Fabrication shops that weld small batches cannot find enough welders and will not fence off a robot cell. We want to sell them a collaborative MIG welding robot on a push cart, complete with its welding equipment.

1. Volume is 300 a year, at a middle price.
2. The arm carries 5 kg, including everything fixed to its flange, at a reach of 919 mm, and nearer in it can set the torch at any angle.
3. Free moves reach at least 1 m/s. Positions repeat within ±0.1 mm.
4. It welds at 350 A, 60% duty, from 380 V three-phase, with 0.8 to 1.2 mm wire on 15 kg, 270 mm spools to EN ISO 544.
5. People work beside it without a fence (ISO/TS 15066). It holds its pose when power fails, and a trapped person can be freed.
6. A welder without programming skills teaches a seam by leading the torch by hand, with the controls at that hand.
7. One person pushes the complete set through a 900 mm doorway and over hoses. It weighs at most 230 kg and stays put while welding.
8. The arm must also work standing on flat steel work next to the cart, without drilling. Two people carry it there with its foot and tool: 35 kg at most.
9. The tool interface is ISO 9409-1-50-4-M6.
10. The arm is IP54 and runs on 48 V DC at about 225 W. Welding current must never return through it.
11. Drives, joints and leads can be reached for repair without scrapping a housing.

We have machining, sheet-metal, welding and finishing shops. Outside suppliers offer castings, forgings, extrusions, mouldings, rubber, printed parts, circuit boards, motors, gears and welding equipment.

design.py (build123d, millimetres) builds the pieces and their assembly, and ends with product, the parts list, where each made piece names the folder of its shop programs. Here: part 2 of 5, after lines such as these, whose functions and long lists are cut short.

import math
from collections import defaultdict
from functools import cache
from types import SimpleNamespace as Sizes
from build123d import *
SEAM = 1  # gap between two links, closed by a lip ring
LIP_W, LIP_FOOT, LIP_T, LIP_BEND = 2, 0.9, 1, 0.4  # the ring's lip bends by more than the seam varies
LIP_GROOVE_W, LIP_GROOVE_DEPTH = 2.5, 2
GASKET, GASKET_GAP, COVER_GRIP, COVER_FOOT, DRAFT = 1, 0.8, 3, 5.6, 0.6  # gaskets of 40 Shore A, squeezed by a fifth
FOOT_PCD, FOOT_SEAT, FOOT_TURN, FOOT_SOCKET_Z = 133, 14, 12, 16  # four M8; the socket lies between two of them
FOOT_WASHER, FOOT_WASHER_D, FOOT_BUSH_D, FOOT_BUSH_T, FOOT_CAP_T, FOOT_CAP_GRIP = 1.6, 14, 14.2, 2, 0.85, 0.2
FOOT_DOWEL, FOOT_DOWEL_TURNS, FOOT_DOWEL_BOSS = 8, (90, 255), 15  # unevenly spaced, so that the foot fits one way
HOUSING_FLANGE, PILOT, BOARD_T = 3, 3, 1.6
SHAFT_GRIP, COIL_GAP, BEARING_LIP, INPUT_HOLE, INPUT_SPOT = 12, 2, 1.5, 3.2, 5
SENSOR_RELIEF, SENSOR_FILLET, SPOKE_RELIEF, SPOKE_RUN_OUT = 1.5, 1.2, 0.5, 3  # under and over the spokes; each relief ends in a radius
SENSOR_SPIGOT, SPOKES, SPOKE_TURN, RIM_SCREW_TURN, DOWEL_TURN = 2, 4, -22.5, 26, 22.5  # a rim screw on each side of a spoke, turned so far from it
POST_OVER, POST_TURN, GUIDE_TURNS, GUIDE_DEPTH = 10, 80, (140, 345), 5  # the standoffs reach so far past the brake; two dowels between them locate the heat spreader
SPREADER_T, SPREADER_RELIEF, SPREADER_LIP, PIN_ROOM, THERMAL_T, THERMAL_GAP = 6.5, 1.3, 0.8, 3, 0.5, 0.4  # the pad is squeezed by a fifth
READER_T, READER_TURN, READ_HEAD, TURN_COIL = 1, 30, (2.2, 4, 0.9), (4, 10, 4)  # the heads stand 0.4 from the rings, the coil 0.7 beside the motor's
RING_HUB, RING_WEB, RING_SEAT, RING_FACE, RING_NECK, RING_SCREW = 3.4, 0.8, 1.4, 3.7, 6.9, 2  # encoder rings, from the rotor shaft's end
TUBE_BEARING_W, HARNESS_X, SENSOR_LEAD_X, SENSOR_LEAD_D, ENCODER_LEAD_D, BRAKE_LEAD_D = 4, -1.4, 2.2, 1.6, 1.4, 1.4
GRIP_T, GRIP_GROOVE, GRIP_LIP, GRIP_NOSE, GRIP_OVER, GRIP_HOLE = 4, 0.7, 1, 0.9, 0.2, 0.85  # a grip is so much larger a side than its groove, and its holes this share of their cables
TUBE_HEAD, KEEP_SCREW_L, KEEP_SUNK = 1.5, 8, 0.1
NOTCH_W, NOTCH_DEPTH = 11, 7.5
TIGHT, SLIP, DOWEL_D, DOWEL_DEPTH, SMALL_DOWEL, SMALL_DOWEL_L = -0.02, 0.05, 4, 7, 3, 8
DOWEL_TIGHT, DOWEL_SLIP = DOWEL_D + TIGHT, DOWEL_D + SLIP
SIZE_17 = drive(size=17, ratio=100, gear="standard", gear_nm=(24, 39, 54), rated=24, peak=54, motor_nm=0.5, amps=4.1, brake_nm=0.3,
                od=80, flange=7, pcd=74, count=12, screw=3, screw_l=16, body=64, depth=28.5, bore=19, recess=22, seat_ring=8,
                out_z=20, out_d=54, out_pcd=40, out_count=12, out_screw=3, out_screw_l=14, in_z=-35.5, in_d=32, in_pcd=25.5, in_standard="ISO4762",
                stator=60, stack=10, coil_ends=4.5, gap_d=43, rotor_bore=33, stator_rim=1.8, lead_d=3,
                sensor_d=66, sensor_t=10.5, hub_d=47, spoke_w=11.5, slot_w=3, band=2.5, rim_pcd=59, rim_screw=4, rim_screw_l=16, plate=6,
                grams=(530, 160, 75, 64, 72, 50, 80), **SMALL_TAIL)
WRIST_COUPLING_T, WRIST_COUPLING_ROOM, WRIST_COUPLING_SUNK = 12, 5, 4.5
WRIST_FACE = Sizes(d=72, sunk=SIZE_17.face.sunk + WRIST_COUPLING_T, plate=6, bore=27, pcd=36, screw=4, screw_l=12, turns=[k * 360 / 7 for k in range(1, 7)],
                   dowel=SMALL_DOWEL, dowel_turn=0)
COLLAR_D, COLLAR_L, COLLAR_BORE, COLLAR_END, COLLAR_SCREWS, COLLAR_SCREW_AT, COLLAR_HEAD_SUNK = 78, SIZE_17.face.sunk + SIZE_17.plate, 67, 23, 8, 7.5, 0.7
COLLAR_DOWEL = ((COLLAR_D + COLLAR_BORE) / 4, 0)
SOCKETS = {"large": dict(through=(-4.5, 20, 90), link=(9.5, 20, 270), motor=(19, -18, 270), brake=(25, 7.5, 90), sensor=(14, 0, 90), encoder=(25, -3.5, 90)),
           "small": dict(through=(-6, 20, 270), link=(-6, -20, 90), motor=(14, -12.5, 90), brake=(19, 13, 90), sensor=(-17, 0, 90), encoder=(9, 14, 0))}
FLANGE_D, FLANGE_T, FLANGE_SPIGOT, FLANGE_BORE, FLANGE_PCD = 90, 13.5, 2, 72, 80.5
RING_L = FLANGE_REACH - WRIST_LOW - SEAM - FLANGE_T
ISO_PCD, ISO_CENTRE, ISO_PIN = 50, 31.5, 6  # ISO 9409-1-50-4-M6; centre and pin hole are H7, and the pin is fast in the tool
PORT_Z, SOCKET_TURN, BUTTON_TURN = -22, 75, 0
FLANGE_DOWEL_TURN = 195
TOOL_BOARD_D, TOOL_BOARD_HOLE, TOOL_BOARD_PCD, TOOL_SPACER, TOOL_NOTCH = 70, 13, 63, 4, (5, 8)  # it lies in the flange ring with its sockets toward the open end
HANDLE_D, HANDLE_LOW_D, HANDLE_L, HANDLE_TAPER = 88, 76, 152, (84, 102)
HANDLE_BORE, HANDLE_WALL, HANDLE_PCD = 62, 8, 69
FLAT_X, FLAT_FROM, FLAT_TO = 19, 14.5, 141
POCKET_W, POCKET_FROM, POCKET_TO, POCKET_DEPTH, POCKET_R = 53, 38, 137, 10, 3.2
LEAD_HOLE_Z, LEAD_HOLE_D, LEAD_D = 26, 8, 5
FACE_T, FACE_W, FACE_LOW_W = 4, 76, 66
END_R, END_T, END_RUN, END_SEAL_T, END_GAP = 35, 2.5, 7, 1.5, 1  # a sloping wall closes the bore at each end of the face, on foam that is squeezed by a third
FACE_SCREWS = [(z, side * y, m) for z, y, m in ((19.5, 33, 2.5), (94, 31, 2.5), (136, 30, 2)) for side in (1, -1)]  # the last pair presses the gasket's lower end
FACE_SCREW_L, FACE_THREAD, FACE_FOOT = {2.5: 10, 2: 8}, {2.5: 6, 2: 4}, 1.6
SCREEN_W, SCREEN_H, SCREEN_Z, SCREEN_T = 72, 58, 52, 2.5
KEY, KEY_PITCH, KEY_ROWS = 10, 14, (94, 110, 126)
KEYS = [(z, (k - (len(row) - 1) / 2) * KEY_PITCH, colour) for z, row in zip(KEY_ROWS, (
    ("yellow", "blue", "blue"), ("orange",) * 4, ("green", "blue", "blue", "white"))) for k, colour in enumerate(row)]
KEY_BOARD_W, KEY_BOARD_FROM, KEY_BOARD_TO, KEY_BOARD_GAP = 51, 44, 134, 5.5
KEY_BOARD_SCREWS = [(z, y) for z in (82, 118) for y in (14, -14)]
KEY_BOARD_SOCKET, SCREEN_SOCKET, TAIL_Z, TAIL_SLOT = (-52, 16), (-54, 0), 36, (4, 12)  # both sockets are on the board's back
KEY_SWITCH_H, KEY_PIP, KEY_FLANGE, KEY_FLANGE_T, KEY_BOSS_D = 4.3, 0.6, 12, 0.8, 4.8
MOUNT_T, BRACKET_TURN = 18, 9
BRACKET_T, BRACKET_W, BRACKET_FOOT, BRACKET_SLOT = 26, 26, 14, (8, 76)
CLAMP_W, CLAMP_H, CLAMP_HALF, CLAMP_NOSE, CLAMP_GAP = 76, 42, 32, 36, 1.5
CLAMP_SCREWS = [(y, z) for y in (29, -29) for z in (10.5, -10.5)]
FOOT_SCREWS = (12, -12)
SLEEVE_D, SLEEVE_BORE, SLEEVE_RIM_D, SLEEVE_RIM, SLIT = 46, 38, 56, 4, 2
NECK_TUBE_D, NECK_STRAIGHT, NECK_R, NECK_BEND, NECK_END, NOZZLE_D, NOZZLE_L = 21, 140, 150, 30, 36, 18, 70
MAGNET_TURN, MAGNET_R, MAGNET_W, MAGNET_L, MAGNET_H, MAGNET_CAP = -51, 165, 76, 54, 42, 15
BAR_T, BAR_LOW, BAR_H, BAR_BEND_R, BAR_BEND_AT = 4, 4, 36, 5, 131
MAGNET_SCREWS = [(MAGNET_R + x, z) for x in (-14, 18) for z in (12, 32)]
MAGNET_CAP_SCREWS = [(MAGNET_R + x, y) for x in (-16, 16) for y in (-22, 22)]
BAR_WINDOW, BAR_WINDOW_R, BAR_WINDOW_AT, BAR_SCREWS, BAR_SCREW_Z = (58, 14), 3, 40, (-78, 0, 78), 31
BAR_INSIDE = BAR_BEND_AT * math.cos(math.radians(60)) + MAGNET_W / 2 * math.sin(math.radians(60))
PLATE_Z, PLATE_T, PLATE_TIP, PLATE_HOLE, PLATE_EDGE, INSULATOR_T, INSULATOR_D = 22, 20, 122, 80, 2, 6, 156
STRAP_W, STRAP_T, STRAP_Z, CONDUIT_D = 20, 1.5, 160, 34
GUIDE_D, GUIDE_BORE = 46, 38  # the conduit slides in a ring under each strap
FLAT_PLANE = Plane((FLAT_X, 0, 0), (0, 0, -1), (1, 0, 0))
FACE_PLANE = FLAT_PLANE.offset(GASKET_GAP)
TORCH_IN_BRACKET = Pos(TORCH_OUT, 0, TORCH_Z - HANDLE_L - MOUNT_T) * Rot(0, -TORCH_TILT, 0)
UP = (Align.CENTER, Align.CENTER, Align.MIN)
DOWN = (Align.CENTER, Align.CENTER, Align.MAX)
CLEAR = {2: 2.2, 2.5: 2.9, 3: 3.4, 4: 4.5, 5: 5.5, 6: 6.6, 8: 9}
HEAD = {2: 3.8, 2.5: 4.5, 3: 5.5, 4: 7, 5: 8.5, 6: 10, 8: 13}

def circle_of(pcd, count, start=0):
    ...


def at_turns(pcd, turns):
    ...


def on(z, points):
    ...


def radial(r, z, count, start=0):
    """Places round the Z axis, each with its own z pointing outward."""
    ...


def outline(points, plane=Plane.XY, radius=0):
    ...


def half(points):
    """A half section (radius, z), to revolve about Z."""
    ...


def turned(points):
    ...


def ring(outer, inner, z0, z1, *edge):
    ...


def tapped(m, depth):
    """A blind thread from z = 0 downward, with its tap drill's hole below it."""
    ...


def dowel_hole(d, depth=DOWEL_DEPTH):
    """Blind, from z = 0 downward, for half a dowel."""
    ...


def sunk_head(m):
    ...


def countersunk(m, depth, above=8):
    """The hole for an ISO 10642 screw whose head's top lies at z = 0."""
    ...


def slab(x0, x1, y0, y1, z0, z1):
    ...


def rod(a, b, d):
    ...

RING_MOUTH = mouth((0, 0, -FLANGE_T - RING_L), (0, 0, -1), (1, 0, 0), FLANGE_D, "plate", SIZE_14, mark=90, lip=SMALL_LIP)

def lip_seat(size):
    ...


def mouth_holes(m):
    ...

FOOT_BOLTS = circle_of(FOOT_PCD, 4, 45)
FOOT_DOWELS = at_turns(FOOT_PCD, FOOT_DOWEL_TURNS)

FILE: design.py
# ---------------------------------------------------------------- made parts of a drive, most in the drive's frame
def flange_holes(d):
    return circle_of(d.pcd, d.count, 180 / d.count)


def output_holes(d):
    return circle_of(d.out_pcd, d.out_count, SPOKE_TURN + 180 / d.out_count)


def input_holes(d):
    return circle_of(d.in_pcd, 6)


def brake_holes(d):
    return circle_of(d.brake_pcd, 3, 90)


def keep_holes(d):
    """Between the flange's holes, three screws keep the motor housing on the reducer until the drive is in its link."""
    turn = round(d.count / 3) * 360 / d.count
    return at_turns((d.body + 5 + d.od) / 2, (0, turn, -turn))


def keep_sink(m):
    return sunk_head(m) + 2 * KEEP_SUNK


def keep_seat(m, depth):
    """A countersunk hole from z = 0 downward, in which the head lies a little under the face."""
    head, hole = keep_sink(m) / 2, CLEAR[m] / 2
    return turned([(0, 0), (head, 0), (hole, hole - head), (hole, -depth), (0, -depth)])


def post_holes(d, way=1):
    """way: -1 as the heat spreader has them, which faces the other way."""
    return circle_of(d.post_pcd, 3, way * POST_TURN)


def guide_holes(d, way=1):
    return at_turns(d.post_pcd, [way * turn for turn in GUIDE_TURNS])


def board_holes(d):
    return circle_of(d.post_pcd, 3, 60)


def reader_holes(d):
    return circle_of(d.ring_d + 6, 2, READER_TURN)


def motor_housing_profile(d):
    """The bearing's outer ring slides in its seat, against a wave washer on the floor."""
    sleeve, rear, seat, coil = d.body / 2 + 2, d.stator / 2 + 3, d.stator / 2 + 0.02, d.stator / 2 - d.stator_rim + 1
    bearing, step = d.bearing_d / 2 + 0.01, -d.depth - 1
    return [(d.body / 2 + 0.01, 0, 0.5), (d.od / 2, 0, 0.3), (d.od / 2, -HOUSING_FLANGE), (sleeve, -HOUSING_FLANGE), (sleeve, step - 2), (rear, step - 4),
            (rear, d.wall_end, 0.5), (d.lip_d / 2, d.wall_end), (d.lip_d / 2, d.bearing_floor), (bearing, d.bearing_floor),
            (bearing, d.wall_top, 0.4), (coil, d.wall_top), (coil, d.stack_end), (seat, d.stack_end), (seat, step, 0.5), (d.body / 2 + 0.01, step)]


def make_motor_housing(d):
    with BuildPart() as part:
        revolve(half(motor_housing_profile(d)), Axis.Z)
        with on(0, flange_holes(d)):
            Hole(CLEAR[d.screw] / 2, HOUSING_FLANGE)
        add([Pos(x, y, d.wall_end) * Rot(180, 0, 0) * tapped(d.small_screw, d.stud + 0.8) for x, y in brake_holes(d) + post_holes(d)], mode=Mode.SUBTRACT)
        add([Pos(x, y, d.wall_end) * Rot(180, 0, 0) * dowel_hole(d.dowel + TIGHT, GUIDE_DEPTH) for x, y in guide_holes(d)], mode=Mode.SUBTRACT)
        with Locations(*[Pos(x, y, -HOUSING_FLANGE) * Rot(180, 0, 0) for x, y in keep_holes(d)]):
            add(keep_seat(d.keep_screw, HOUSING_FLANGE), mode=Mode.SUBTRACT)
        add(rod((d.lead_r, 0, d.wall_end), (d.lead_r, 0, d.wall_top + 2.5), d.lead_hole), mode=Mode.SUBTRACT)
    return part.part


def rotor_shaft_profile(d):
    collar, seat, shoulder = max(d.rotor_bore, d.in_d) / 2 + 2, d.rotor_bore / 2 - 0.015, d.tail / 2 + 0.9
    journal, tail, front = d.tail / 2 + 0.005, d.tail / 2 - 0.1, d.in_z + 3.5
    return [(d.in_d / 2 + 0.01, front, 0.4), (collar, front, 0.3), (collar, d.in_z - 1.5), (seat, d.in_z - 1.5), (seat, d.in_z - SHAFT_GRIP, 0.4),
            (shoulder, d.in_z - SHAFT_GRIP), (shoulder, d.wall_top), (journal, d.wall_top), (journal, d.wall_top - d.bearing_w), (tail, d.wall_top - d.bearing_w - 0.5),
            (tail, d.shaft_end, 0.3), (d.tail_bore / 2, d.shaft_end), (d.tail_bore / 2, d.in_z), (d.in_d / 2 + 0.01, d.in_z)]


def make_rotor_shaft(d):
    with BuildPart() as part:
        revolve(half(rotor_shaft_profile(d)), Axis.Z)
        add([rod((x, y, d.in_z), (x, y, d.in_z - SHAFT_GRIP), INPUT_HOLE) for x, y in input_holes(d)], mode=Mode.SUBTRACT)
        if d.in_standard == "SMALL HEAD":  # the heads reach into the bearing's shoulder
            add([rod((x, y, d.in_z - SHAFT_GRIP), (x, y, d.wall_top), INPUT_SPOT) for x, y in input_holes(d)], mode=Mode.SUBTRACT)
        for turn in (0, 180):  # flats that drive the brake disc and the encoder ring
            add(Rot(0, 0, turn) * slab(d.flats / 2, d.tail, -d.tail, d.tail, d.shaft_end, d.wall_end), mode=Mode.SUBTRACT)
    return part.part


def output_bore(d):
    """The bore of the reducer's output flange."""
    return d.bore + 5.6


def torque_sensor_profile(d):
    """Only the hub touches the reducer: it lies on the output flange, with its spigot in that flange's bore."""
    r, hub, bore, spigot, back = d.sensor_d / 2 - 0.035, d.hub_d / 2, d.tube_body / 2 + 0.015, output_bore(d) / 2 - 0.01, d.out_z - SENSOR_SPIGOT
    step, clear = hub + d.slot_w / 2, d.out_z + SENSOR_RELIEF
    return [(bore, back), (spigot, back, 0.3), (spigot, d.out_z), (hub - SENSOR_FILLET, d.out_z), (hub - SENSOR_FILLET, clear), (r, clear, 0.3), (r, d.top, 0.3),
            (step, d.top), (step, d.hub_top), (bore, d.hub_top, 0.3)]


def sensor_slot(d):
    """The middle line of a slot: in along the spoke on +X, round the hub, and out along the spoke on +Y. Gives its radius, its offset from a spoke, and its corner and end."""
    r, aside = (d.hub_d + d.slot_w) / 2, (d.spoke_w + d.slot_w) / 2
    corner, end = (math.sqrt(radius**2 - aside**2) for radius in (r, d.sensor_d / 2 - d.band - d.slot_w / 2))
    return r, aside, corner, end


def spoke_relief_w(d):
    """Of its flat floor."""
    return d.spoke_w + 2 * d.slot_w - 2


def make_torque_sensor(d):
    """Torque bends four spokes sideways. The gauges lie on their flanks at half depth, where the link's tilting moment leaves no stress.
    Peak torque and the full tilting moment together give up to about 124 MPa in the radii at the spokes' ends; 7075-T6 endures 160."""
    _, aside, _, end = sensor_slot(d)
    with BuildPart() as part:
        with BuildSketch(Plane.XZ) as side:
            add(outline(torque_sensor_profile(d)))
            fillet(side.vertices().sort_by_distance((d.hub_d / 2 - SENSOR_FILLET, d.out_z + SENSOR_RELIEF))[0], SENSOR_FILLET)
        revolve(axis=Axis.Z)
        with BuildSketch(Plane.XY.offset(d.out_z).rotated((0, 0, SPOKE_TURN))) as slots:
            Circle(d.hub_d / 2 + d.slot_w)
            with PolarLocations(0, SPOKES), Locations((end / 2, aside), (end / 2, -aside)):
                SlotCenterToCenter(end, d.slot_w)
            with PolarLocations(0, SPOKES):
                Rectangle(d.sensor_d, d.spoke_w, mode=Mode.SUBTRACT)
            Circle(d.hub_d / 2, mode=Mode.SUBTRACT)
            fillet([v for v in slots.vertices() if math.hypot(v.X, v.Y) < d.hub_d / 2 + 0.01], d.slot_w / 2)
        extrude(amount=d.sensor_t, mode=Mode.SUBTRACT)
        for k in range(SPOKES // 2):  # the spokes stand clear of the next link
            with BuildSketch(Plane(Rot(0, 0, SPOKE_TURN + k * 360 / SPOKES) * Pos(0, 0, d.hub_top + SPOKE_RUN_OUT) * Plane.YZ.location)):
                SlotCenterToCenter(spoke_relief_w(d), 2 * SPOKE_RUN_OUT)
            extrude(amount=d.sensor_d, both=True, mode=Mode.SUBTRACT)
        with on(d.hub_top, output_holes(d)):
            Hole(CLEAR[d.out_screw] / 2)
        with on(d.top, at_turns(d.rim_pcd, d.face.turns)):
            Hole(d.rim_screw / 2)
        with on(d.top, at_turns(d.rim_pcd, [DOWEL_TURN])):
            Hole((d.dowel + TIGHT) / 2)
    return part.part


def forearm_coupling_profile():
    d = SIZE_17
    start, end, r = d.top - d.face.sunk, d.top + d.plate, COLLAR_D / 2 - 0.02
    return [(d.sensor_d / 2, start, 0.5), (r, start, 0.3), (r, end, 0.8), (d.face.bore / 2, end, 0.5), (d.face.bore / 2, d.top), (d.sensor_d / 2, d.top)]


COUPLING_THREADS = radial(COLLAR_D / 2, SIZE_17.top - SIZE_17.face.sunk + COLLAR_SCREW_AT, COLLAR_SCREWS, 180 / COLLAR_SCREWS)
COUPLING_DOWEL_DEPTH = SMALL_DOWEL_L - SMALL_DOWEL


def make_forearm_coupling():
    """A cup over axis 4's torque sensor, and a long spigot in the elbow link's collar."""
    d = SIZE_17
    with BuildPart() as part:
        revolve(half(forearm_coupling_profile()), Axis.Z)
        with on(d.top + d.plate, at_turns(d.rim_pcd, d.face.turns)):
            Hole(CLEAR[d.rim_screw] / 2, d.plate)
        with on(d.top + d.plate, at_turns(d.rim_pcd, [DOWEL_TURN])):
            Hole(d.dowel / 2 + 0.05, d.plate)
        add(Pos(*COLLAR_DOWEL, d.top + d.plate) * dowel_hole(SMALL_DOWEL + TIGHT, COUPLING_DOWEL_DEPTH + 0.5), mode=Mode.SUBTRACT)
        with Locations(*COUPLING_THREADS):
            Hole(2, 7.5)
    return part.part


def wrist_coupling_profile():
    d, f = SIZE_17, WRIST_FACE
    start, end, room, r = d.top - PILOT, d.top + WRIST_COUPLING_T, d.top + WRIST_COUPLING_ROOM, f.d / 2 - 0.02
    return [(d.sensor_d / 2, start, 0.5), (r, start, 0.3), (r, end, 0.5), (f.bore / 2, end, 0.5), (f.bore / 2, room), (d.face.bore / 2, room),
            (d.face.bore / 2, d.top), (d.sensor_d / 2, d.top)]


def make_wrist_coupling():
    d, f = SIZE_17, WRIST_FACE
    end = d.top + WRIST_COUPLING_T
    with BuildPart() as part:
        revolve(half(wrist_coupling_profile()), Axis.Z)
        with on(end, at_turns(d.rim_pcd, d.face.turns)):
            CounterBoreHole(CLEAR[d.rim_screw] / 2, 4, WRIST_COUPLING_SUNK, WRIST_COUPLING_T)
        with on(end, at_turns(d.rim_pcd, [DOWEL_TURN])):
            Hole(d.dowel / 2 + 0.05, WRIST_COUPLING_T)
        with on(end, at_turns(f.pcd, f.turns)):
            Hole(f.screw / 2)
        with on(end, at_turns(f.pcd, [f.dowel_turn])):
            Hole((f.dowel + TIGHT) / 2)
    return part.part


def grip_groove(d, top):
    """The corners of the groove for a cable grip, from the mouth inward."""
    r, z = d.tube_bore / 2, top - GRIP_LIP
    return [(r, top, 0.4), (r, z), (r + GRIP_GROOVE, z), (r + GRIP_GROOVE, z - GRIP_T), (r, z - GRIP_T)]


def output_tube_profile(d):
    """The output encoder's ring stops on the shoulder, and the end is bonded in its bearing."""
    seat, shoulder, head, top = d.spreader_z - SPREADER_RELIEF, d.shaft_end - RING_SEAT, d.tube_body / 2 + 1.5, d.hub_top + TUBE_HEAD
    end, journal, r = seat - TUBE_BEARING_W, d.journal / 2 - 0.012, d.tube / 2 - 0.012
    step = [(journal, seat + 0.3), (r, seat + 0.3)] * (d.journal < d.tube)
    return [(d.tube_bore / 2, end, 0.4), (journal, end, 0.3), *step, (r, shoulder), (d.tube_body / 2, shoulder), (d.tube_body / 2, d.hub_top), (head, d.hub_top),
            (head, top), *grip_groove(d, top)]


def make_output_tube(d):
    with BuildPart() as part:
        revolve(half(output_tube_profile(d)), Axis.Z)
    return part.part


def lead_notch(d):
    """The motor's, the brake's and the reader's leads pass here."""
    with BuildSketch() as sketch:
        with Locations((d.board_d / 2, 0)):
            RectangleRounded(2 * NOTCH_DEPTH, NOTCH_W, 1.5)
    return sketch.sketch


def board_outline(d):
    with BuildSketch() as sketch:
        Circle(d.board_d / 2)
        Circle(d.tube / 2 + 1, mode=Mode.SUBTRACT)
        add(lead_notch(d), mode=Mode.SUBTRACT)
        with Locations(*board_holes(d)):
            Circle(d.small_screw / 2 + 0.1, mode=Mode.SUBTRACT)
    return sketch.sketch


def make_drive_board(d):
    with BuildPart() as part:
        extrude(board_outline(d), BOARD_T)
        for x, y, size in d.plug.pegs:
            with Locations(*[socket_at(d, name) * Pos(x, y, BOARD_T) for name in ("through", "link")]):
                Hole(size / 2)
    return part.part


def socket_at(d, name):
    x, y, turn = SOCKETS[d.family][name]
    return Pos(x, y) * Rot(0, 0, turn)


def plug_at(d, name):
    """The mouth of a harness socket, in the board's frame."""
    return Pos(0, 0, BOARD_T) * socket_at(d, name) * d.plug.mouth.location


def pin_rooms(d):
    """Where the sockets' pins stand out under the board."""
    with BuildSketch() as sketch:
        for name, pins in (("through", d.plug.pins), ("link", d.plug.pins), ("motor", d.motor_pins)):
            for x, y, w, length in pins:
                with Locations(socket_at(d, name) * Pos(x, y)):
                    RectangleRounded(w, length, 1.5)
    return sketch.sketch


def board_boss_d(d):
    return HEAD[d.small_screw] + 0.5


SPREADER_TOP = SPREADER_T + GRIP_T + GRIP_LIP


def heat_spreader_profile(d):
    """z = 0 lies on the standoffs and carries the reader inside a lip, turned in one with the bearing's seat. The neck, with a cable grip, reaches through the board."""
    r, card, relief, seat, neck = d.board_d / 2, d.reader_d / 2 + 0.02, d.ring_d / 2 + 1, d.tube_bearing_d / 2 - 0.006, d.tube / 2 + 0.8
    floor = SPREADER_RELIEF + TUBE_BEARING_W
    return [(d.tube_bore / 2, floor + 0.2), (seat - 0.8, floor + 0.2), (seat - 0.8, floor), (seat, floor), (seat, SPREADER_RELIEF, 0.3), (relief, SPREADER_RELIEF), (relief, 0),
            (card, 0), (card, -SPREADER_LIP, 0.3), (card + 1.2, -SPREADER_LIP), (card + 1.2, 0), (r, 0, 0.3), (r, SPREADER_T), (neck, SPREADER_T), (neck, SPREADER_TOP, 0.3),
            *grip_groove(d, SPREADER_TOP)]


def make_heat_spreader(d):
    """Carries the encoder reader and the output tube's bearing, on two dowels and three screws of its own. The board is screwed hard onto three bosses,
    which set the thermal pad's squeeze; the bridge's heat goes on through the aluminium standoffs to the motor housing and the link."""
    with BuildPart() as part:
        revolve(half(heat_spreader_profile(d)), Axis.Z)
        with on(SPREADER_T, board_holes(d)):
            Cylinder(board_boss_d(d) / 2, THERMAL_GAP, align=UP)
        extrude(lead_notch(d), SPREADER_TOP, both=True, mode=Mode.SUBTRACT)
        extrude(Pos(0, 0, SPREADER_T) * pin_rooms(d), -PIN_ROOM, mode=Mode.SUBTRACT)
        for size, places in ((d.small_screw, board_holes(d)), (RING_SCREW, reader_holes(d)), (d.dowel + 0.02, guide_holes(d, -1))):
            with on(SPREADER_T, places):
                Hole(size / 2)
        with on(SPREADER_T, post_holes(d, -1)):
            add(keep_seat(d.small_screw, SPREADER_T), mode=Mode.SUBTRACT)
    return part.part


def make_thermal_pad(d):
    with BuildPart() as part:
        with BuildSketch():
            add(board_outline(d))
            add(pin_rooms(d), mode=Mode.SUBTRACT)
            with PolarLocations(d.board_d / 2, 3, 60):  # clear of the bosses
                SlotCenterToCenter(d.board_d - d.post_pcd, board_boss_d(d) + 1, mode=Mode.SUBTRACT)
        extrude(amount=THERMAL_T)
    return part.part


def grip_holes(d):
    return [(x, round(GRIP_HOLE * size, 1)) for x, size in ((HARNESS_X, d.harness_d), (SENSOR_LEAD_X, SENSOR_LEAD_D))]


def make_cable_grip(d):
    """Drawn free. Squeezed into its groove, it clamps harness and sensor lead with about 20 N. One turns with the output tube and one stands in the heat spreader,
    so the twist stays between them and reaches no plug."""
    nose, bead, side = d.tube_bore / 2, d.tube_bore / 2 + GRIP_GROOVE + GRIP_OVER, GRIP_T / 2 - 0.1
    upper = [(bead, side, 0.4), (nose, side), (nose, side + GRIP_NOSE), (0, side + GRIP_NOSE)]  # a nose lines the bore on each side
    with BuildPart() as part:
        revolve(half(upper + [(r, -z, *edge) for r, z, *edge in reversed(upper)]), Axis.Z)
        for x, size in grip_holes(d):
            with Locations((x, 0)):
                Hole(size / 2)
    return part.part


# ---------------------------------------------------------------- bought parts of a drive
def make_reducer_housing(d):
    shaft, cup = output_bore(d) / 2, d.size * 1.27 + 0.3
    with BuildPart() as part:
        revolve(half([(shaft, -d.depth), (d.body / 2, -d.depth, 0.8), (d.body / 2, 0), (d.od / 2, 0), (d.od / 2, d.flange), (d.body / 2, d.flange),
                      (d.body / 2, d.out_z - 3, 0.8), (d.out_d / 2 + 0.1, d.out_z - 3), (d.out_d / 2 + 0.1, 4), (cup, 4), (cup, 6 - d.depth), (shaft, 6 - d.depth)]), Axis.Z)
        with on(d.flange, flange_holes(d)):
            Hole(CLEAR[d.screw] / 2, d.flange)
        with on(d.flange, keep_holes(d)):
            Hole(d.keep_screw / 2, d.flange)
    return part.part


def make_reducer_output(d):
    """The flexspline's cup on the inner ring of the crossed roller bearing."""
    shaft, cup = output_bore(d) / 2, d.size * 1.27
    with BuildPart() as part:
        revolve(half([(shaft, d.out_z), (d.out_d / 2, d.out_z, 0.3), (d.out_d / 2, 4.1), (cup, 4.1), (cup, 7 - d.depth), (cup - 0.8, 7 - d.depth),
                      (cup - 0.8, 4.1), (shaft, 4.1)]), Axis.Z)
        with on(d.out_z, output_holes(d)):
            Hole(d.out_screw / 2, 7)
    return part.part


def make_wave_generator(d):
    shaft, cam, end = output_bore(d) / 2 - 0.1, d.size * 1.27 - 0.9, d.out_z - SENSOR_SPIGOT - 1
    with BuildPart() as part:
        revolve(half([(d.bore / 2, d.in_z), (d.in_d / 2, d.in_z, 0.3), (d.in_d / 2, -d.depth - 0.4), (shaft, -d.depth - 0.4), (shaft, 7.5 - d.depth),
                      (cam, 7.5 - d.depth), (cam, 15 - d.depth), (shaft, 15 - d.depth), (shaft, end), (d.bore / 2, end)]), Axis.Z)
        add([rod((x, y, d.in_z), (x, y, d.in_z + 4.8), d.in_screw) for x, y in input_holes(d)], mode=Mode.SUBTRACT)
    return part.part


def make_stator(d):
    with BuildPart() as part:
        add(ring(d.stator, d.gap_d, d.stack_end, d.stack_top, 0.3))
        with Locations((0, 0, d.stack_end)), PolarLocations(d.gap_d / 2, 18):  # slot mouths between the teeth
            Box(2.4, 1.2, d.stack, align=UP, mode=Mode.SUBTRACT)
    return part.part


def make_windings(d):
    outer, inner = d.stator / 2 - d.stator_rim, d.gap_d / 2 + 1.3
    with BuildPart() as part:
        for z, way in ((d.stack_top, 1), (d.stack_end, -1)):
            revolve(half([(inner, z), (outer, z), (outer, z + way * d.coil_ends, 1.2), (inner, z + way * d.coil_ends, 1.2)]), Axis.Z)
    return part.part


def make_rotor(d):
    with BuildPart() as part:
        add(ring(d.gap_d - 1.2, d.rotor_bore, d.stack_end - 2, d.stack_top + 2, 0.3))
        with Locations((0, 0, d.stack_end - 2)), PolarLocations(d.gap_d / 2 - 0.6, 20):  # between the magnets
            Box(4, 0.5, d.stack + 4, align=UP, mode=Mode.SUBTRACT)
    return part.part


def bearing_ring(bore, size, width, outer):
    r, middle, ball = bore / 2 + 0.16 * (size - bore), width / 2, width / 8
    track = [(r, 0), (r, middle - ball - 0.2), (r - 0.4, middle - ball), (r - 0.4, middle + ball), (r, middle + ball + 0.2), (r, width)]
    far = (size if outer else bore) / 2
    with BuildPart() as part:
        revolve(half([*[(x + 0.1 * outer, z) for x, z in track], (far, width, 0.3), (far, 0, 0.3)]), Axis.Z)
    return part.part


def make_bearing_ring(d, outer):
    return bearing_ring(d.tail, d.bearing_d, d.bearing_w, outer)


def make_tube_bearing_ring(d, outer):
    return bearing_ring(d.journal, d.tube_bearing_d, TUBE_BEARING_W, outer)


def make_wave_washer(wave):
    """Drawn at its working height, with three waves."""
    swing = (wave.high - wave.t) / 2

    def edge(r):
        return Edge.make_spline([(r * math.cos(a), r * math.sin(a), swing + swing * math.cos(3 * a)) for a in map(math.radians, range(0, 360, 10))], periodic=True)

    with BuildPart() as part:
        extrude(Face.make_surface_from_curves(edge(wave.bore / 2), edge(wave.d / 2)), wave.t, dir=(0, 0, 1))
    return part.part


def flatted(d, z0, z1):
    """The rotor shaft's end, with play."""
    return rod((0, 0, z0), (0, 0, z1), d.tail - 0.16) & slab(-d.flats / 2 - 0.02, d.flats / 2 + 0.02, -d.tail, d.tail, z0, z1)


def make_brake_body(d):
    """Counter plate, armature and coil body, with the disc's room between the first two."""
    bore, room = d.tail / 2 + 3.3, d.brake_pcd / 2 - 3
    with BuildPart() as part:
        revolve(half([(bore, d.wall_end), (d.brake_d / 2, d.wall_end), (d.brake_d / 2, d.brake_end, 0.5), (bore, d.brake_end), (bore, d.wall_end - 4.1),
                      (room, d.wall_end - 4.1), (room, d.wall_end - 1.5), (bore, d.wall_end - 1.5)]), Axis.Z)
        with Locations(*[Pos(x, y, d.brake_end) * Rot(180, 0, 0) for x, y in brake_holes(d)]):
            CounterBoreHole(CLEAR[d.small_screw] / 2, HEAD[d.small_screw] / 2 + 0.2, d.brake_l - d.brake_screw_l + d.stud)
    return part.part


def make_brake_disc(d):
    with BuildPart() as part:
        add([rod((0, 0, d.wall_end - 0.5), (0, 0, d.wall_end - 7), d.tail + 6), rod((0, 0, d.wall_end - 1.55), (0, 0, d.wall_end - 4.05), d.brake_pcd - 7)])
        add(flatted(d, d.brake_end, d.wall_end), mode=Mode.SUBTRACT)
    return part.part


MOTOR_RING_SCREW_Z, OUTPUT_RING_SCREW_Z = RING_HUB / 2, -(RING_FACE + RING_NECK) / 2


def make_motor_encoder_ring(d):
    """z = 0 is the rotor shaft's end, on which its web stops; a set screw bears on one flat."""
    r, bore = d.ring_d / 2, d.tail_bore / 2 + 0.2
    with BuildPart() as part:
        revolve(half([(bore, RING_HUB), (r, RING_HUB), (r, -RING_FACE), (r - 3.5, -RING_FACE), (r - 3.5, -RING_WEB), (bore, -RING_WEB)]), Axis.Z)
        add(flatted(d, 0, RING_HUB), mode=Mode.SUBTRACT)
        add(rod((0, 0, MOTOR_RING_SCREW_Z), (r, 0, MOTOR_RING_SCREW_Z), RING_SCREW), mode=Mode.SUBTRACT)
    return part.part


def make_output_encoder_ring(d):
    """Its neck, with the set screw, reaches through the reader."""
    r, neck, bore = d.ring_d / 2 - 4, d.tube / 2 + 3, d.tube / 2 + 0.015
    with BuildPart() as part:
        revolve(half([(bore, -RING_SEAT), (r, -RING_SEAT), (r, -RING_FACE), (neck, -RING_FACE), (neck, -RING_NECK), (bore, -RING_NECK)]), Axis.Z)
        add(rod((0, 0, OUTPUT_RING_SCREW_Z), (neck, 0, OUTPUT_RING_SCREW_Z), RING_SCREW), mode=Mode.SUBTRACT)
    return part.part


def make_encoder_reader(d):
    """A card with its parts toward the rings: a head for the motor's, two opposite heads for the output's, and the turn counter's coil and the lead's socket beside them."""
    r = d.ring_d / 2
    with BuildPart() as part:
        add(ring(d.reader_d, d.tube + 7.2, 0, READER_T))
        with on(READER_T, reader_holes(d)):
            Hole(CLEAR[2] / 2)
        for radius, count, turn, size in ((r - 1.8, 1, 180, READ_HEAD), (r - 5.2, 2, 90, READ_HEAD), (r + 2.7, 1, 120, TURN_COIL), (r + 2.7, 1, 0, (3.6, 6, 2.9))):
            with PolarLocations(radius, count, turn):
                Box(*size, align=DOWN)
    return part.part


def make_gauge_ring(d):
    """The amplifier's card, with a foil to the strain gauges on each spoke."""
    outer = d.out_pcd - HEAD[d.out_screw] - 1
    with BuildPart() as part:
        add(ring(outer, d.tube_body + 4, 0, BOARD_T))
        with PolarLocations(outer / 2 - 1, SPOKES, SPOKE_TURN):
            Box((d.hub_d - outer) / 2 + 3, 2, 0.4, align=(Align.MIN, Align.CENTER, Align.MIN))
    return part.part


def make_standoff(d):
    m = d.small_screw
    with BuildPart() as part:
        with BuildSketch():
            RegularPolygon(HEAD[m] / 2, 6, major_radius=False)
        extrude(amount=d.post)
        Cylinder(m / 2, d.stud, align=DOWN)
        with Locations((0, 0, d.post)):
            Hole(m / 2, 6)
    return part.part


CATCH_AT, CATCH_H, LATCH_W, PLUG_NOSE = 3.5, 1, 3, 6.5


def make_harness_socket(p):
    """z = 0 is its mouth; the catch for the plug's latch is on +Y."""
    with BuildPart() as part:
        Box(p.w, p.h, p.deep, align=DOWN)
        Box(p.w - 1.6, p.h - 1.6, PLUG_NOSE, align=DOWN, mode=Mode.SUBTRACT)
        extrude(outline([(p.h / 2, -0.5), (p.h / 2 + CATCH_H, -CATCH_AT), (p.h / 2, -CATCH_AT)], Plane.YZ), LATCH_W / 2, both=True)
    return part.part

def make_harness_plug(p):
    hook, arm, back, end = p.h / 2 + CATCH_H - 0.5, p.h / 2 + CATCH_H + 0.1, p.h / 2 + CATCH_H + 0.9, -CATCH_AT - 0.1
    with BuildPart() as part:
        Box(p.w, p.h, p.out, align=UP)
        Box(p.w - 1.8, p.h - 1.8, PLUG_NOSE - 0.1, align=DOWN)
        extrude(outline([(p.h / 2, p.out), (back + 1.5, p.out), (back, p.out - 2), (back, end - 1.5), (arm, end - 1.5), (hook, end), (arm, end), (arm, p.out - 1.5),
                         (p.h / 2, p.out - 1.5)], Plane.YZ), LATCH_W / 2, both=True)
    return part.part


def lip_ring_profile(size):
    """The foot is bonded in the groove of a mouth; the lip is drawn free, and the next link bends it with about 0.05 N for each mm of its length."""
    seat, r, foot, tip = lip_seat(size) / 2 + 0.02, size / 2, LIP_FOOT - LIP_GROOVE_DEPTH, SEAM + LIP_BEND
    return [(seat, -LIP_GROOVE_DEPTH), (r, -LIP_GROOVE_DEPTH), (r, foot), (seat + LIP_T, foot), (r, tip - 0.4 * LIP_T), (r - 0.8 * LIP_T, tip), (seat, foot)]


def make_lip_ring(size):
    with BuildPart() as part:
        revolve(half(lip_ring_profile(size)), Axis.Z)
    return part.part


def make_screw(standard, m, length):
    with BuildPart() as part:
        Cylinder(m / 2, length, align=DOWN)
        if standard == "ISO10642":
            Cone(m / 2, 1.12 * m, 0.62 * m, align=DOWN)
            top = 0
        elif standard == "ISO4026":
            chamfer(part.faces().sort_by(Axis.Z)[0].edges(), m / 8)
            top = 0
        else:
            head, top = (1.9 * m, 0.83 * m) if standard == "TAPPING" else (1.5 * m if standard == "SMALL HEAD" else HEAD[m], m)
            revolve(half([(0, 0), (head / 2, 0), (head / 2, top, 0.1 * m), (0, top)]), Axis.Z)
        with BuildSketch(Plane.XY.offset(top)):
            RegularPolygon({"ISO4762": 0.4, "TAPPING": 0.4, "ISO4026": 0.225}.get(standard, 0.32) * m, 6, major_radius=False)
        extrude(amount=-0.5 * m if top else -0.4 * m, mode=Mode.SUBTRACT)
    return part.part


def make_dowel(d, length):
    with BuildPart() as part:
        revolve(half([(0, 0), (d / 2, 0, 0.4), (d / 2, length, 0.4), (0, length)]), Axis.Z)
    return part.part


def make_washer(outer, bore, thick):
    with BuildPart() as part:
        add(ring(outer, bore, 0, thick))
    return part.part


def make_panel_part(thread, length, collar, height, bore=0):
    """A socket or button that screws into a wall at z = 0."""
    with BuildPart() as part:
        revolve(half([(0, -length), (thread / 2, -length), (thread / 2, 0), (collar / 2, 0), (collar / 2, height / 2, 0.4), (0.38 * collar, height / 2),
                      (0.38 * collar, height, 0.4), (0, height)]), Axis.Z)
        if bore:
            Hole(bore / 2)
    return part.part


# ---------------------------------------------------------------- tool flange, teaching handle and torch
FLANGE_SCREWS = circle_of(FLANGE_PCD, 6, 45)
FLANGE_DOWEL, FLANGE_DOWEL_DEPTH = circle_of(FLANGE_PCD, 1, FLANGE_DOWEL_TURN)[0], SMALL_DOWEL_L / 2 + 0.5
ISO_HOLES, ISO_PIN_AT = circle_of(ISO_PCD, 4, 45), (-ISO_PCD / 2, 0)
TOOL_BOARD_SCREWS = circle_of(TOOL_BOARD_PCD, 3, (SOCKET_TURN + BUTTON_TURN) / 2)
RING_FLOOR = RING_MOUTH.face.sunk + RING_MOUTH.face.plate - FLANGE_T - RING_L
PORTS = [radial(FLANGE_D / 2, PORT_Z, 1, turn)[0] for turn in (SOCKET_TURN, BUTTON_TURN)]
MOUNT_SCREWS = circle_of(HANDLE_PCD, 6, 30)
BRACKET_SCREWS, DOWEL_Y = (-11, 5), 8
MOUNT_DOWELS = [Pos(sum(BRACKET_SCREWS) / 2, y) for y in (DOWEL_Y, -DOWEL_Y)]
SADDLE_DOWELS = [Pos(CLAMP_HALF, y) * Rot(0, 90, 0) for y in (DOWEL_Y, -DOWEL_Y)]


def flange_ring_profile():
    back, r, f = -FLANGE_T - RING_L, FLANGE_D / 2, RING_MOUTH.face
    return [(f.d / 2, back, 0.5), (r, back, 0.3), (r, -FLANGE_T, 0.5), (FLANGE_BORE / 2, -FLANGE_T, 0.4),
            (FLANGE_BORE / 2, RING_FLOOR), (f.bore / 2, RING_FLOOR), (f.bore / 2, back + f.sunk), (f.d / 2, back + f.sunk)]


def make_flange_ring():
    with BuildPart() as part:
        revolve(half(flange_ring_profile()), Axis.Z)
        add(mouth_holes(RING_MOUTH), mode=Mode.SUBTRACT)
        add([Pos(x, y, -FLANGE_T) * tapped(3, 7.5) for x, y in FLANGE_SCREWS], mode=Mode.SUBTRACT)
        add([Pos(x, y, RING_FLOOR) * tapped(2.5, 5.5) for x, y in TOOL_BOARD_SCREWS], mode=Mode.SUBTRACT)
        add(Pos(*FLANGE_DOWEL, -FLANGE_T) * dowel_hole(SMALL_DOWEL + TIGHT, FLANGE_DOWEL_DEPTH), mode=Mode.SUBTRACT)
        with Locations(*PORTS):  # M8 x 1 for the tool socket and the hand-guiding button
            Hole(4, 10)
    return part.part


def tool_flange_profile():
    back, r, spigot = -FLANGE_T - FLANGE_SPIGOT, FLANGE_D / 2, FLANGE_BORE / 2 - 0.02
    return [(0, back), (spigot, back, 0.4), (spigot, -FLANGE_T), (r, -FLANGE_T, 0.5), (r, -7), (r - 1, -6), (r - 1, 0, 0.5), (ISO_CENTRE / 2, 0, 0.5),
            (ISO_CENTRE / 2, -6), (0, -6)]


def make_tool_flange():
    with BuildPart() as part:
        revolve(half(tool_flange_profile()), Axis.Z)
        with on(0, FLANGE_SCREWS):
            CounterBoreHole(CLEAR[3] / 2, 3, 3.5)
        add([Pos(x, y) * tapped(6, 9.5) for x, y in ISO_HOLES], mode=Mode.SUBTRACT)
        add(Pos(ISO_PIN_AT) * turned([(0, 0), (ISO_PIN / 2, 0), (ISO_PIN / 2, -7), (2.9, -7), (2.9, -7.6), (0, -9.3)]), mode=Mode.SUBTRACT)
        add(Pos(*FLANGE_DOWEL, -FLANGE_T) * Rot(180, 0, 0) * dowel_hole(SMALL_DOWEL + SLIP, FLANGE_DOWEL_DEPTH), mode=Mode.SUBTRACT)
    return part.part


def make_tool_board():
    with BuildPart() as part:
        with BuildSketch():
            Circle(TOOL_BOARD_D / 2)
            Circle(TOOL_BOARD_HOLE / 2, mode=Mode.SUBTRACT)  # for the harness
            with Locations(*[Rot(0, 0, turn) * Pos(TOOL_BOARD_D / 2, 0) for turn in (SOCKET_TURN, BUTTON_TURN)]):  # for the leads of socket and button
                RectangleRounded(2 * TOOL_NOTCH[0], TOOL_NOTCH[1], 1.5, mode=Mode.SUBTRACT)
        extrude(amount=BOARD_T)
        with on(BOARD_T, TOOL_BOARD_SCREWS):
            Hole(1.35)
    return part.part


def make_angled_plug():
    """z = 0 is the socket's face; the lead leaves along -X."""
    with BuildPart() as part:
        add([ring(10, 8, -4, 0), rod((0, 0, 0), (0, 0, 8), 10), rod((0, 0, 8), (0, 0, 22), 13), rod((0, 0, 16), (-20, 0, 16), 10)])
    return part.part


def make_tool_socket():
    with BuildPart() as part:
        add([rod((0, 0, -8), (0, 0, 7), 8), rod((0, 0, 0), (0, 0, 2), 11)])
    return part.part


def handle_profile():
    pilot, top, low = ISO_CENTRE / 2 - 0.02, HANDLE_D / 2, HANDLE_LOW_D / 2
    return [(0, -4), (pilot, -4, 0.5), (pilot, 0), (top, 0, 0.5), (top, HANDLE_TAPER[0]), (low, HANDLE_TAPER[1]), (low, HANDLE_L, 0.5),
            (HANDLE_BORE / 2, HANDLE_L, 0.5), (HANDLE_BORE / 2, HANDLE_WALL), (0, HANDLE_WALL)]


HANDLE_LEAD = radial(HANDLE_D / 2, LEAD_HOLE_Z, 1, 90)[0]


def make_handle():
    with BuildPart() as part:
        revolve(half(handle_profile()), Axis.Z)
        add(slab(FLAT_X, HANDLE_D, -HANDLE_D, HANDLE_D, FLAT_FROM, FLAT_TO), mode=Mode.SUBTRACT)
        with BuildSketch(FLAT_PLANE):  # room for the key board
            with Locations((-(POCKET_FROM + POCKET_TO) / 2, 0)):
                RectangleRounded(POCKET_TO - POCKET_FROM, POCKET_W, POCKET_R)
        extrude(amount=-POCKET_DEPTH, mode=Mode.SUBTRACT)
        add([FLAT_PLANE.location * Pos(-z, y) * tapped(m, FACE_THREAD[m]) for z, y, m in FACE_SCREWS], mode=Mode.SUBTRACT)
        add([rod((x, y, 0), (x, y, HANDLE_WALL), CLEAR[6]) for x, y in ISO_HOLES] + [rod((*ISO_PIN_AT, 0), (*ISO_PIN_AT, HANDLE_WALL), ISO_PIN + TIGHT)], mode=Mode.SUBTRACT)
        add([Rot(0, 0, BRACKET_TURN) * Pos(x, y, HANDLE_L) * tapped(4, 7.2) for x, y in MOUNT_SCREWS], mode=Mode.SUBTRACT)
        with Locations(HANDLE_LEAD):
            Hole(LEAD_HOLE_D / 2, 15)
    return part.part


def make_cable_bush():
    """Grips the handle's lead; a bead holds it behind the wall."""
    r, bore, wall = LEAD_HOLE_D / 2, LEAD_D / 2, (HANDLE_D - HANDLE_BORE) / 2 + 0.35
    with BuildPart() as part:
        revolve(half([(bore, 1.2), (r + 1.2, 1.2, 0.6), (r + 1.2, 0), (r, 0), (r, -wall), (r + 0.6, -wall), (r - 0.5, -wall - 2), (bore, -wall - 2)]), Axis.Z)
    return part.part


FACE_ENDS = ((FLAT_FROM + END_GAP, 1), (FLAT_TO - END_GAP, -1))


def face_outline():
    """In the plane of the handle's flat: -X runs down the handle."""
    side = [(FACE_ENDS[0][0], FACE_W), (HANDLE_TAPER[0], FACE_W), (HANDLE_TAPER[1] + 4, FACE_LOW_W), (FACE_ENDS[1][0], FACE_LOW_W)]
    return outline([(-z, w / 2) for z, w in side] + [(-z, -w / 2) for z, w in reversed(side)], radius=3)


def make_handle_face():
    keys = [(-z, y) for z, y, _ in KEYS]
    with BuildPart() as ends:
        for z, way in FACE_ENDS:
            top = END_R - FLAT_X
            extrude(outline([(-z, FACE_T), (-z, top), (-z - way * END_T, top), (-z - way * END_RUN, FACE_T)], Plane.XZ), END_R, both=True)
        add(FACE_PLANE.location.inverse() * rod((0, 0, 0), (0, 0, HANDLE_L), 2 * END_R), mode=Mode.INTERSECT)
    with BuildPart() as part:
        extrude(face_outline(), FACE_T, dir=(0, 0, 1))
        add(ends.part)
        with Locations((-SCREEN_Z, 0, FACE_T)):
            Box(SCREEN_H + 0.4, SCREEN_W + 0.4, SCREEN_T, align=DOWN, mode=Mode.SUBTRACT)
        with Locations((-TAIL_Z, 0)):  # for the screen's tail
            Box(*TAIL_SLOT, 2 * FACE_T, mode=Mode.SUBTRACT)
        with on(0, keys):
            Box(KEY + 0.6, KEY + 0.6, 3 * FACE_T, mode=Mode.SUBTRACT)
            Box(KEY_FLANGE + 0.6, KEY + 0.6, KEY_PIP + KEY_FLANGE_T + 0.1, align=UP, mode=Mode.SUBTRACT)
        with on(0, [(-z, y) for z, y in KEY_BOARD_SCREWS]):
            Cylinder(KEY_BOSS_D / 2, KEY_BOARD_GAP, align=DOWN)
            Cylinder(0.85, 2 * KEY_BOARD_GAP, align=DOWN, mode=Mode.SUBTRACT)
        for z, y, m in FACE_SCREWS:  # each has a foot that limits the gasket's squeeze
            add(rod((-z, y, 0), (-z, y, -GASKET_GAP), CLEAR[m] + FACE_FOOT))
            add(Pos(-z, y, FACE_T) * countersunk(m, 2 * FACE_T), mode=Mode.SUBTRACT)
    return part.part


def make_handle_gasket():
    """Bonded to the face's back, it seals the rim and lies unbroken between the keys and their switches; the screen's glass closes the slot"""
    with BuildPart() as part:
        extrude(face_outline(), GASKET, dir=(0, 0, 1))
        with Locations((-TAIL_Z, 0)):
            Box(*TAIL_SLOT, 4 * GASKET, mode=Mode.SUBTRACT)
        for z, y, size in [(z, y, KEY_BOSS_D) for z, y in KEY_BOARD_SCREWS] + [(z, y, CLEAR[m] + FACE_FOOT) for z, y, m in FACE_SCREWS]:
            with Locations((-z, y)):
                Hole(size / 2 + 0.1)
    return part.part


def make_handle_end_seal():
    """Drawn about the handle's axis"""
    with BuildPart() as part:
        Cylinder(END_R, END_SEAL_T, align=UP)
        split(bisect_by=Plane.YZ.offset(FLAT_X))
    return part.part


def make_screen():
    with BuildPart() as part:
        Box(SCREEN_H, SCREEN_W, SCREEN_T, align=UP)
    return part.part


def make_key_board():
    with BuildPart() as part:
        with BuildSketch():
            with Locations((-(KEY_BOARD_FROM + KEY_BOARD_TO) / 2, 0)):
                RectangleRounded(KEY_BOARD_TO - KEY_BOARD_FROM, KEY_BOARD_W, 2)
            with Locations(*[(-z, y) for z, y in KEY_BOARD_SCREWS]):
                Circle(1.2, mode=Mode.SUBTRACT)
        extrude(amount=BOARD_T)
    return part.part


def make_key_switch():
    with BuildPart() as part:
        Box(6, 6, KEY_SWITCH_H - 0.8, align=UP)
        Cylinder(1.75, KEY_SWITCH_H, align=UP)
    return part.part


def make_key():
    """Its flange keeps it behind the face, and its pip presses the switch through the gasket."""
    with BuildPart() as part:
        Cylinder(2, KEY_PIP, align=UP)
        with Locations((0, 0, KEY_PIP)):
            Box(KEY_FLANGE, KEY, KEY_FLANGE_T, align=UP)
            Box(KEY, KEY, FACE_T + 1.5 - KEY_PIP, align=UP)
        chamfer(part.faces().sort_by(Axis.Z)[-1].edges(), 0.6)
    return part.part


def mount_profile():
    """z = 0 is the face that carries the bracket."""
    spigot, r = HANDLE_BORE / 2 - 0.02, HANDLE_LOW_D / 2
    return [(0, -MOUNT_T - 2), (spigot, -MOUNT_T - 2, 0.4), (spigot, -MOUNT_T), (r, -MOUNT_T, 0.4), (r, 0, 0.5), (0, 0)]


def make_bracket_mount():
    with BuildPart() as part:
        revolve(half(mount_profile()), Axis.Z)
        with on(0, MOUNT_SCREWS):
            CounterBoreHole(CLEAR[4] / 2, 5, 4)
        with Locations(*[Pos(x, 0, -MOUNT_T - 2) * Rot(180, 0, 0) for x in BRACKET_SCREWS]):
            CounterBoreHole(CLEAR[5] / 2, 5, 8)
        add([at * dowel_hole(DOWEL_TIGHT) for at in MOUNT_DOWELS], mode=Mode.SUBTRACT)
    return part.part


def bracket_side():
    """The bracket's outline (x, z): a bar that slants out from the mount to a foot behind the clamp."""
    foot = lambda x, z: (lambda p: (p.X, p.Z))((TORCH_IN_BRACKET * Pos(x - CLAMP_HALF, 0, z)).position)
    return [(-BRACKET_W + 6, 0), (BRACKET_W - 6, 0), foot(-BRACKET_FOOT, -CLAMP_H / 2), foot(0, -CLAMP_H / 2), foot(0, CLAMP_H / 2),
            foot(-BRACKET_FOOT - 4, CLAMP_H / 2), (-BRACKET_W + 6, 12)]


def bracket_slot():
    """Middle and direction of the slot that lightens the bar."""
    side = [Vector(p) for p in bracket_side()]
    a, b = (side[1] + side[6]) / 2, (side[2] + side[5]) / 2
    return (a + b) / 2 + (b - a).normalized() * 2, math.degrees(math.atan2((b - a).Y, (b - a).X))


BRACKET_FOOT_HOLES = [TORCH_IN_BRACKET * Pos(-CLAMP_HALF, 0, z) * Rot(0, 90, 0) for z in FOOT_SCREWS]
BRACKET_DOWELS = [at * Rot(180, 0, 0) for at in MOUNT_DOWELS + [TORCH_IN_BRACKET * Rot(0, 0, 180) * at for at in SADDLE_DOWELS]]


def make_bracket():
    middle, turn = bracket_slot()
    with BuildPart() as part:
        with BuildSketch(Plane.XZ) as side:
            add(outline(bracket_side()))
            fillet([v for v in side.vertices() if math.dist((v.X, v.Y), bracket_side()[2]) < 0.01], 6)
            with Locations(middle):
                SlotOverall(BRACKET_SLOT[1], BRACKET_SLOT[0], turn, mode=Mode.SUBTRACT)
        extrude(amount=BRACKET_T / 2, both=True)
        add([Pos(x, 0) * Rot(180, 0, 0) * tapped(5, 9.5) for x in BRACKET_SCREWS], mode=Mode.SUBTRACT)
        add([at * tapped(5, 9.5) for at in BRACKET_FOOT_HOLES], mode=Mode.SUBTRACT)
        add([at * dowel_hole(DOWEL_SLIP) for at in BRACKET_DOWELS], mode=Mode.SUBTRACT)
    return part.part


def clamp_half(nose):
    """One jaw on the +X side of the torch."""
    w, slope = CLAMP_W / 2, (CLAMP_W - nose) / 2
    with BuildPart() as part:
        with BuildSketch():
            add(outline([(CLAMP_GAP / 2, -w), (CLAMP_HALF, -w, slope), (CLAMP_HALF, w, slope), (CLAMP_GAP / 2, w)]))
            Circle(SLEEVE_D / 2, mode=Mode.SUBTRACT)
        extrude(amount=CLAMP_H / 2, both=True)
    return part.part


CLAMP_SEAT, SADDLE_SEAT = 9, 28.5


def make_clamp_cap():
    with BuildPart() as part:
        add(clamp_half(CLAMP_NOSE))
        with Locations(*[Pos(CLAMP_HALF, y, z) * Rot(0, 90, 0) for y, z in CLAMP_SCREWS]):
            CounterBoreHole(CLEAR[5] / 2, 5, CLAMP_HALF - CLAMP_SEAT)
    return part.part


def make_clamp_saddle():
    with BuildPart() as part:
        add(clamp_half(CLAMP_NOSE))
        add([Pos(CLAMP_GAP / 2, y, z) * Rot(0, -90, 0) * tapped(5, 11.5) for y, z in CLAMP_SCREWS], mode=Mode.SUBTRACT)
        with Locations(*[Pos(0, 0, z) * Rot(0, -90, 0) for z in FOOT_SCREWS]):
            CounterBoreHole(CLEAR[5] / 2, 5, SADDLE_SEAT)
        add([at * dowel_hole(DOWEL_TIGHT) for at in SADDLE_DOWELS], mode=Mode.SUBTRACT)
    return part.part


def sleeve_profile():
    top = -CLAMP_H / 2
    return [(SLEEVE_BORE / 2, top - SLEEVE_RIM, 0.5), (SLEEVE_RIM_D / 2, top - SLEEVE_RIM, 0.5), (SLEEVE_RIM_D / 2, top), (SLEEVE_D / 2, top),
            (SLEEVE_D / 2, CLAMP_H / 2, 0.5), (SLEEVE_BORE / 2, CLAMP_H / 2)]


def make_insulating_sleeve():
    with BuildPart() as part:
        revolve(half(sleeve_profile()), Axis.Z)
        add(slab(-SLIT / 2, SLIT / 2, -SLEEVE_RIM_D, 0, -CLAMP_H, CLAMP_H), mode=Mode.SUBTRACT)
    return part.part


TORCH_CUFF = -62
NECK_TIP = Pos(-NECK_R, 0, NECK_STRAIGHT) * Rot(0, -NECK_BEND, 0) * Pos(NECK_R, 0, NECK_END)


def make_torch_body():
    r = SLEEVE_BORE / 2
    with BuildPart() as part:
        revolve(half([(0, TORCH_CUFF), (r, TORCH_CUFF, 1), (r, CLAMP_H / 2 + 0.5), (0, CLAMP_H / 2 + 0.5)]), Axis.Z)
    return part.part


def make_torch_neck():
    top = CLAMP_H / 2 + 0.5
    with BuildPart() as part:
        with BuildLine(Plane.XZ) as path:
            straight = Line((0, top), (0, NECK_STRAIGHT))
            bend = JernArc(straight @ 1, straight % 1, NECK_R, NECK_BEND)
            PolarLine(bend @ 1, NECK_END, direction=bend % 1)
        sweep(Face(Wire.make_circle(NECK_TUBE_D / 2, Plane.XY.offset(top))), path.wire())
        revolve(half([(0, top), (26, top, 1), (26, top + 38, 4), (16, top + 38), (16, top + 46, 2), (0, top + 46)]), Axis.Z)  # the neck's nut
        with Locations((0, 0, top + 6)), PolarLocations(30, 8):
            Cylinder(6, 34, align=UP, mode=Mode.SUBTRACT)
    return part.part


def make_torch_ferrule():
    with BuildPart() as part:
        add(ring(NECK_TUBE_D + 2, NECK_TUBE_D, CLAMP_H / 2 + 46.5, CLAMP_H / 2 + 64))
    return part.part


def make_torch_nozzle():
    """The gas nozzle with the diffuser and contact tip inside it."""
    r = NOZZLE_D / 2
    with BuildPart() as part:
        revolve(half([(0.6, 0), (r - 1, 0), (r - 1, 13), (r, 14), (r, NOZZLE_L - 14), (r - 2, NOZZLE_L), (r - 3, NOZZLE_L), (r - 1.2, NOZZLE_L - 14), (r - 1.2, 28),
                      (3, 28), (3, NOZZLE_L - 2, 1), (0.6, NOZZLE_L - 2)]), Axis.Z)
        with Locations(*radial(r - 1, 7, 1, -38)):  # for the spanner's pin
            Hole(2.5, 3)
    return part.part


def make_strap(across, along, conduit, buckle):
    """A hook-and-loop band round a limb of that width and round the conduit's guide beside it."""
    def loop(more):
        with BuildSketch() as sketch:
            Ellipse(across / 2 + more, along / 2 + more)
            with Locations(conduit):
                Circle(GUIDE_D / 2 + more)
            make_hull()
        return sketch.sketch

    with BuildPart() as part:
        extrude(loop(STRAP_T), STRAP_W / 2, both=True)
        if buckle:
            with Locations(*radial(along / 2 + STRAP_T, 0, 1, buckle)):
                Box(STRAP_W + 6, 12, 5)
        extrude(loop(0), STRAP_W, both=True, mode=Mode.SUBTRACT)
    return part.part


def make_conduit_guide():
    with BuildPart() as part:
        add(ring(GUIDE_D, GUIDE_BORE, -STRAP_W / 2, STRAP_W / 2))
        fillet([e for e in part.edges().filter_by(GeomType.CIRCLE) if e.radius < GUIDE_D / 2 - 1], 3)
    return part.part


# ---------------------------------------------------------------- magnetic base
def make_magnet_body():
    """Drawn at its place on the +X side of the base."""
    with BuildPart() as part:
        with Locations((MAGNET_R, 0)):
            Box(MAGNET_L, MAGNET_W, MAGNET_H, align=UP)
        chamfer(part.edges().filter_by(Axis.Z), 2)
        add(rod((0, 0, -20), (2 * MAGNET_R, 0, -20), 50), mode=Mode.SUBTRACT)  # between the poles
        add([rod((x, side * MAGNET_W / 2, z), (x, side * (MAGNET_W / 2 - 10), z), 6) for x, z in MAGNET_SCREWS for side in (1, -1)], mode=Mode.SUBTRACT)
        with Locations((MAGNET_R, 0, MAGNET_H)):
            Hole(10, 4)
        add([Pos(x, y, MAGNET_H) * tapped(4, 12) for x, y in MAGNET_CAP_SCREWS], mode=Mode.SUBTRACT)
        add([rod((MAGNET_R + MAGNET_L / 2, y, 22), (MAGNET_R + MAGNET_L / 2 - 4, y, 22), 5) for y in (30, -30)], mode=Mode.SUBTRACT)
    return part.part


def make_magnet_cap():
    with BuildPart() as part:
        with Locations((MAGNET_R, 0, MAGNET_H)):
            Box(MAGNET_L, MAGNET_W, MAGNET_CAP, align=UP)
        chamfer(part.edges().filter_by(Axis.Z) + part.edges().group_by(Axis.Z)[-1], 1.5)
        with Locations((MAGNET_R, 0, MAGNET_H + MAGNET_CAP)):
            Hole(7.6)
        with on(MAGNET_H + MAGNET_CAP, MAGNET_CAP_SCREWS):
            CounterBoreHole(CLEAR[4] / 2, 3.75, 4.5)
    return part.part


def make_magnet_handle():
    top = MAGNET_CAP + 32
    with BuildPart() as part:
        add(rod((0, -27, top), (0, 27, top), 17))
        chamfer(part.edges().filter_by(GeomType.CIRCLE), 2)
        add([rod((0, 0, 0), (0, 0, top), 15), rod((0, 0, -4), (0, 0, -0.1), 19), rod((0, 0, MAGNET_CAP + 0.1), (0, 0, MAGNET_CAP + 4), 19)])
        add(rod((-10.5, 0, MAGNET_CAP + 10), (10.5, 0, MAGNET_CAP + 10), 4))  # the stem's cross pin
    return part.part


BAR_HALF = BAR_BEND_AT * math.sin(math.radians(60)) - MAGNET_W / 2 * math.cos(math.radians(60))
BAR_END = MAGNET_R + MAGNET_L / 2 - BAR_BEND_AT
BAR_WINGS = [Rot(0, 0, 60 * side) * Pos(0, -side * MAGNET_W / 2) for side in (1, -1)]


def make_side_bar():
    """Drawn across +X, between the magnets at 60 and -60 degrees."""
    def line(t):
        tip = Rot(0, 0, 60) * Pos(BAR_BEND_AT + BAR_END, -MAGNET_W / 2 - t)
        knee = (BAR_INSIDE + t, BAR_HALF - t * math.tan(math.radians(15)))
        return [(tip.position.X, -tip.position.Y), (knee[0], -knee[1]), knee, (tip.position.X, tip.position.Y)]

    with BuildPart() as part:
        with BuildSketch(Plane.XY.offset(BAR_LOW)) as plan:
            add(outline(line(0) + line(BAR_T)[::-1]))
            for t, radius in ((0, BAR_BEND_R + BAR_T), (BAR_T, BAR_BEND_R)):
                fillet([v for v in plan.vertices() if any(math.dist((v.X, v.Y), knee) < 0.01 for knee in line(t)[1:3])], radius)
        extrude(amount=BAR_H)
        with BuildSketch(Plane.YZ.offset(BAR_INSIDE)):
            with Locations(*[(y, BAR_LOW + BAR_H / 2) for y in (BAR_WINDOW_AT, -BAR_WINDOW_AT)]):
                RectangleRounded(*BAR_WINDOW, BAR_WINDOW_R)
            with Locations(*[(y, BAR_SCREW_Z) for y in BAR_SCREWS]):
                Circle(CLEAR[6] / 2)
        extrude(amount=BAR_T, mode=Mode.SUBTRACT)
        add([wing * rod((x, -8, z), (x, 8, z), CLEAR[6]) for wing in BAR_WINGS for x, z in MAGNET_SCREWS], mode=Mode.SUBTRACT)
    return part.part


def base_plate_outline():
    y = (BAR_INSIDE - PLATE_TIP * math.cos(math.radians(60))) / math.sin(math.radians(60))
    return [(p.X, p.Y) for k in range(3) for p in (Vector(PLATE_TIP, side * y).rotate(Axis.Z, 120 * k) for side in (-1, 1))]


PLATE_BOLTS = circle_of(FOOT_PCD, 4, 45 + FOOT_TURN - MAGNET_TURN)
PLATE_DOWELS = at_turns(FOOT_PCD, [turn + FOOT_TURN - MAGNET_TURN for turn in FOOT_DOWEL_TURNS])
PLATE_SIDE_HOLES = [Rot(0, 0, 60 + 120 * k) * Pos(BAR_INSIDE, y, BAR_SCREW_Z) * Rot(0, 90, 0) for k in range(3) for y in BAR_SCREWS]


def make_base_plate():
    with BuildPart() as part:
        extrude(outline(base_plate_outline(), Plane.XY.offset(PLATE_Z)), PLATE_T)
        chamfer(part.edges().group_by(Axis.Z)[-1], PLATE_EDGE)
        Hole(PLATE_HOLE / 2)
        with on(PLATE_Z, PLATE_BOLTS):
            Hole(4)
        add([at * tapped(6, 12) for at in PLATE_SIDE_HOLES], mode=Mode.SUBTRACT)
        add([Pos(x, y, PLATE_Z + PLATE_T) * dowel_hole(FOOT_DOWEL + TIGHT) for x, y in PLATE_DOWELS], mode=Mode.SUBTRACT)
    return part.part


def make_insulating_plate():
    with BuildPart() as part:
        Cylinder(INSULATOR_D / 2, INSULATOR_T, align=UP)
        with on(0, FOOT_BOLTS):
            Hole(CLEAR[8] / 2)
        with on(0, FOOT_DOWELS):
            Hole(FOOT_DOWEL / 2 + 0.1)
    return part.part


def make_insulating_bush():
    r = FOOT_BUSH_D / 2
    with BuildPart() as part:
        revolve(half([(4.1, FOOT_BUSH_T), (r, FOOT_BUSH_T), (r, 0), (4.9, 0), (4.9, 1 - FOOT_SEAT), (4.1, 1 - FOOT_SEAT)]), Axis.Z)
    return part.part
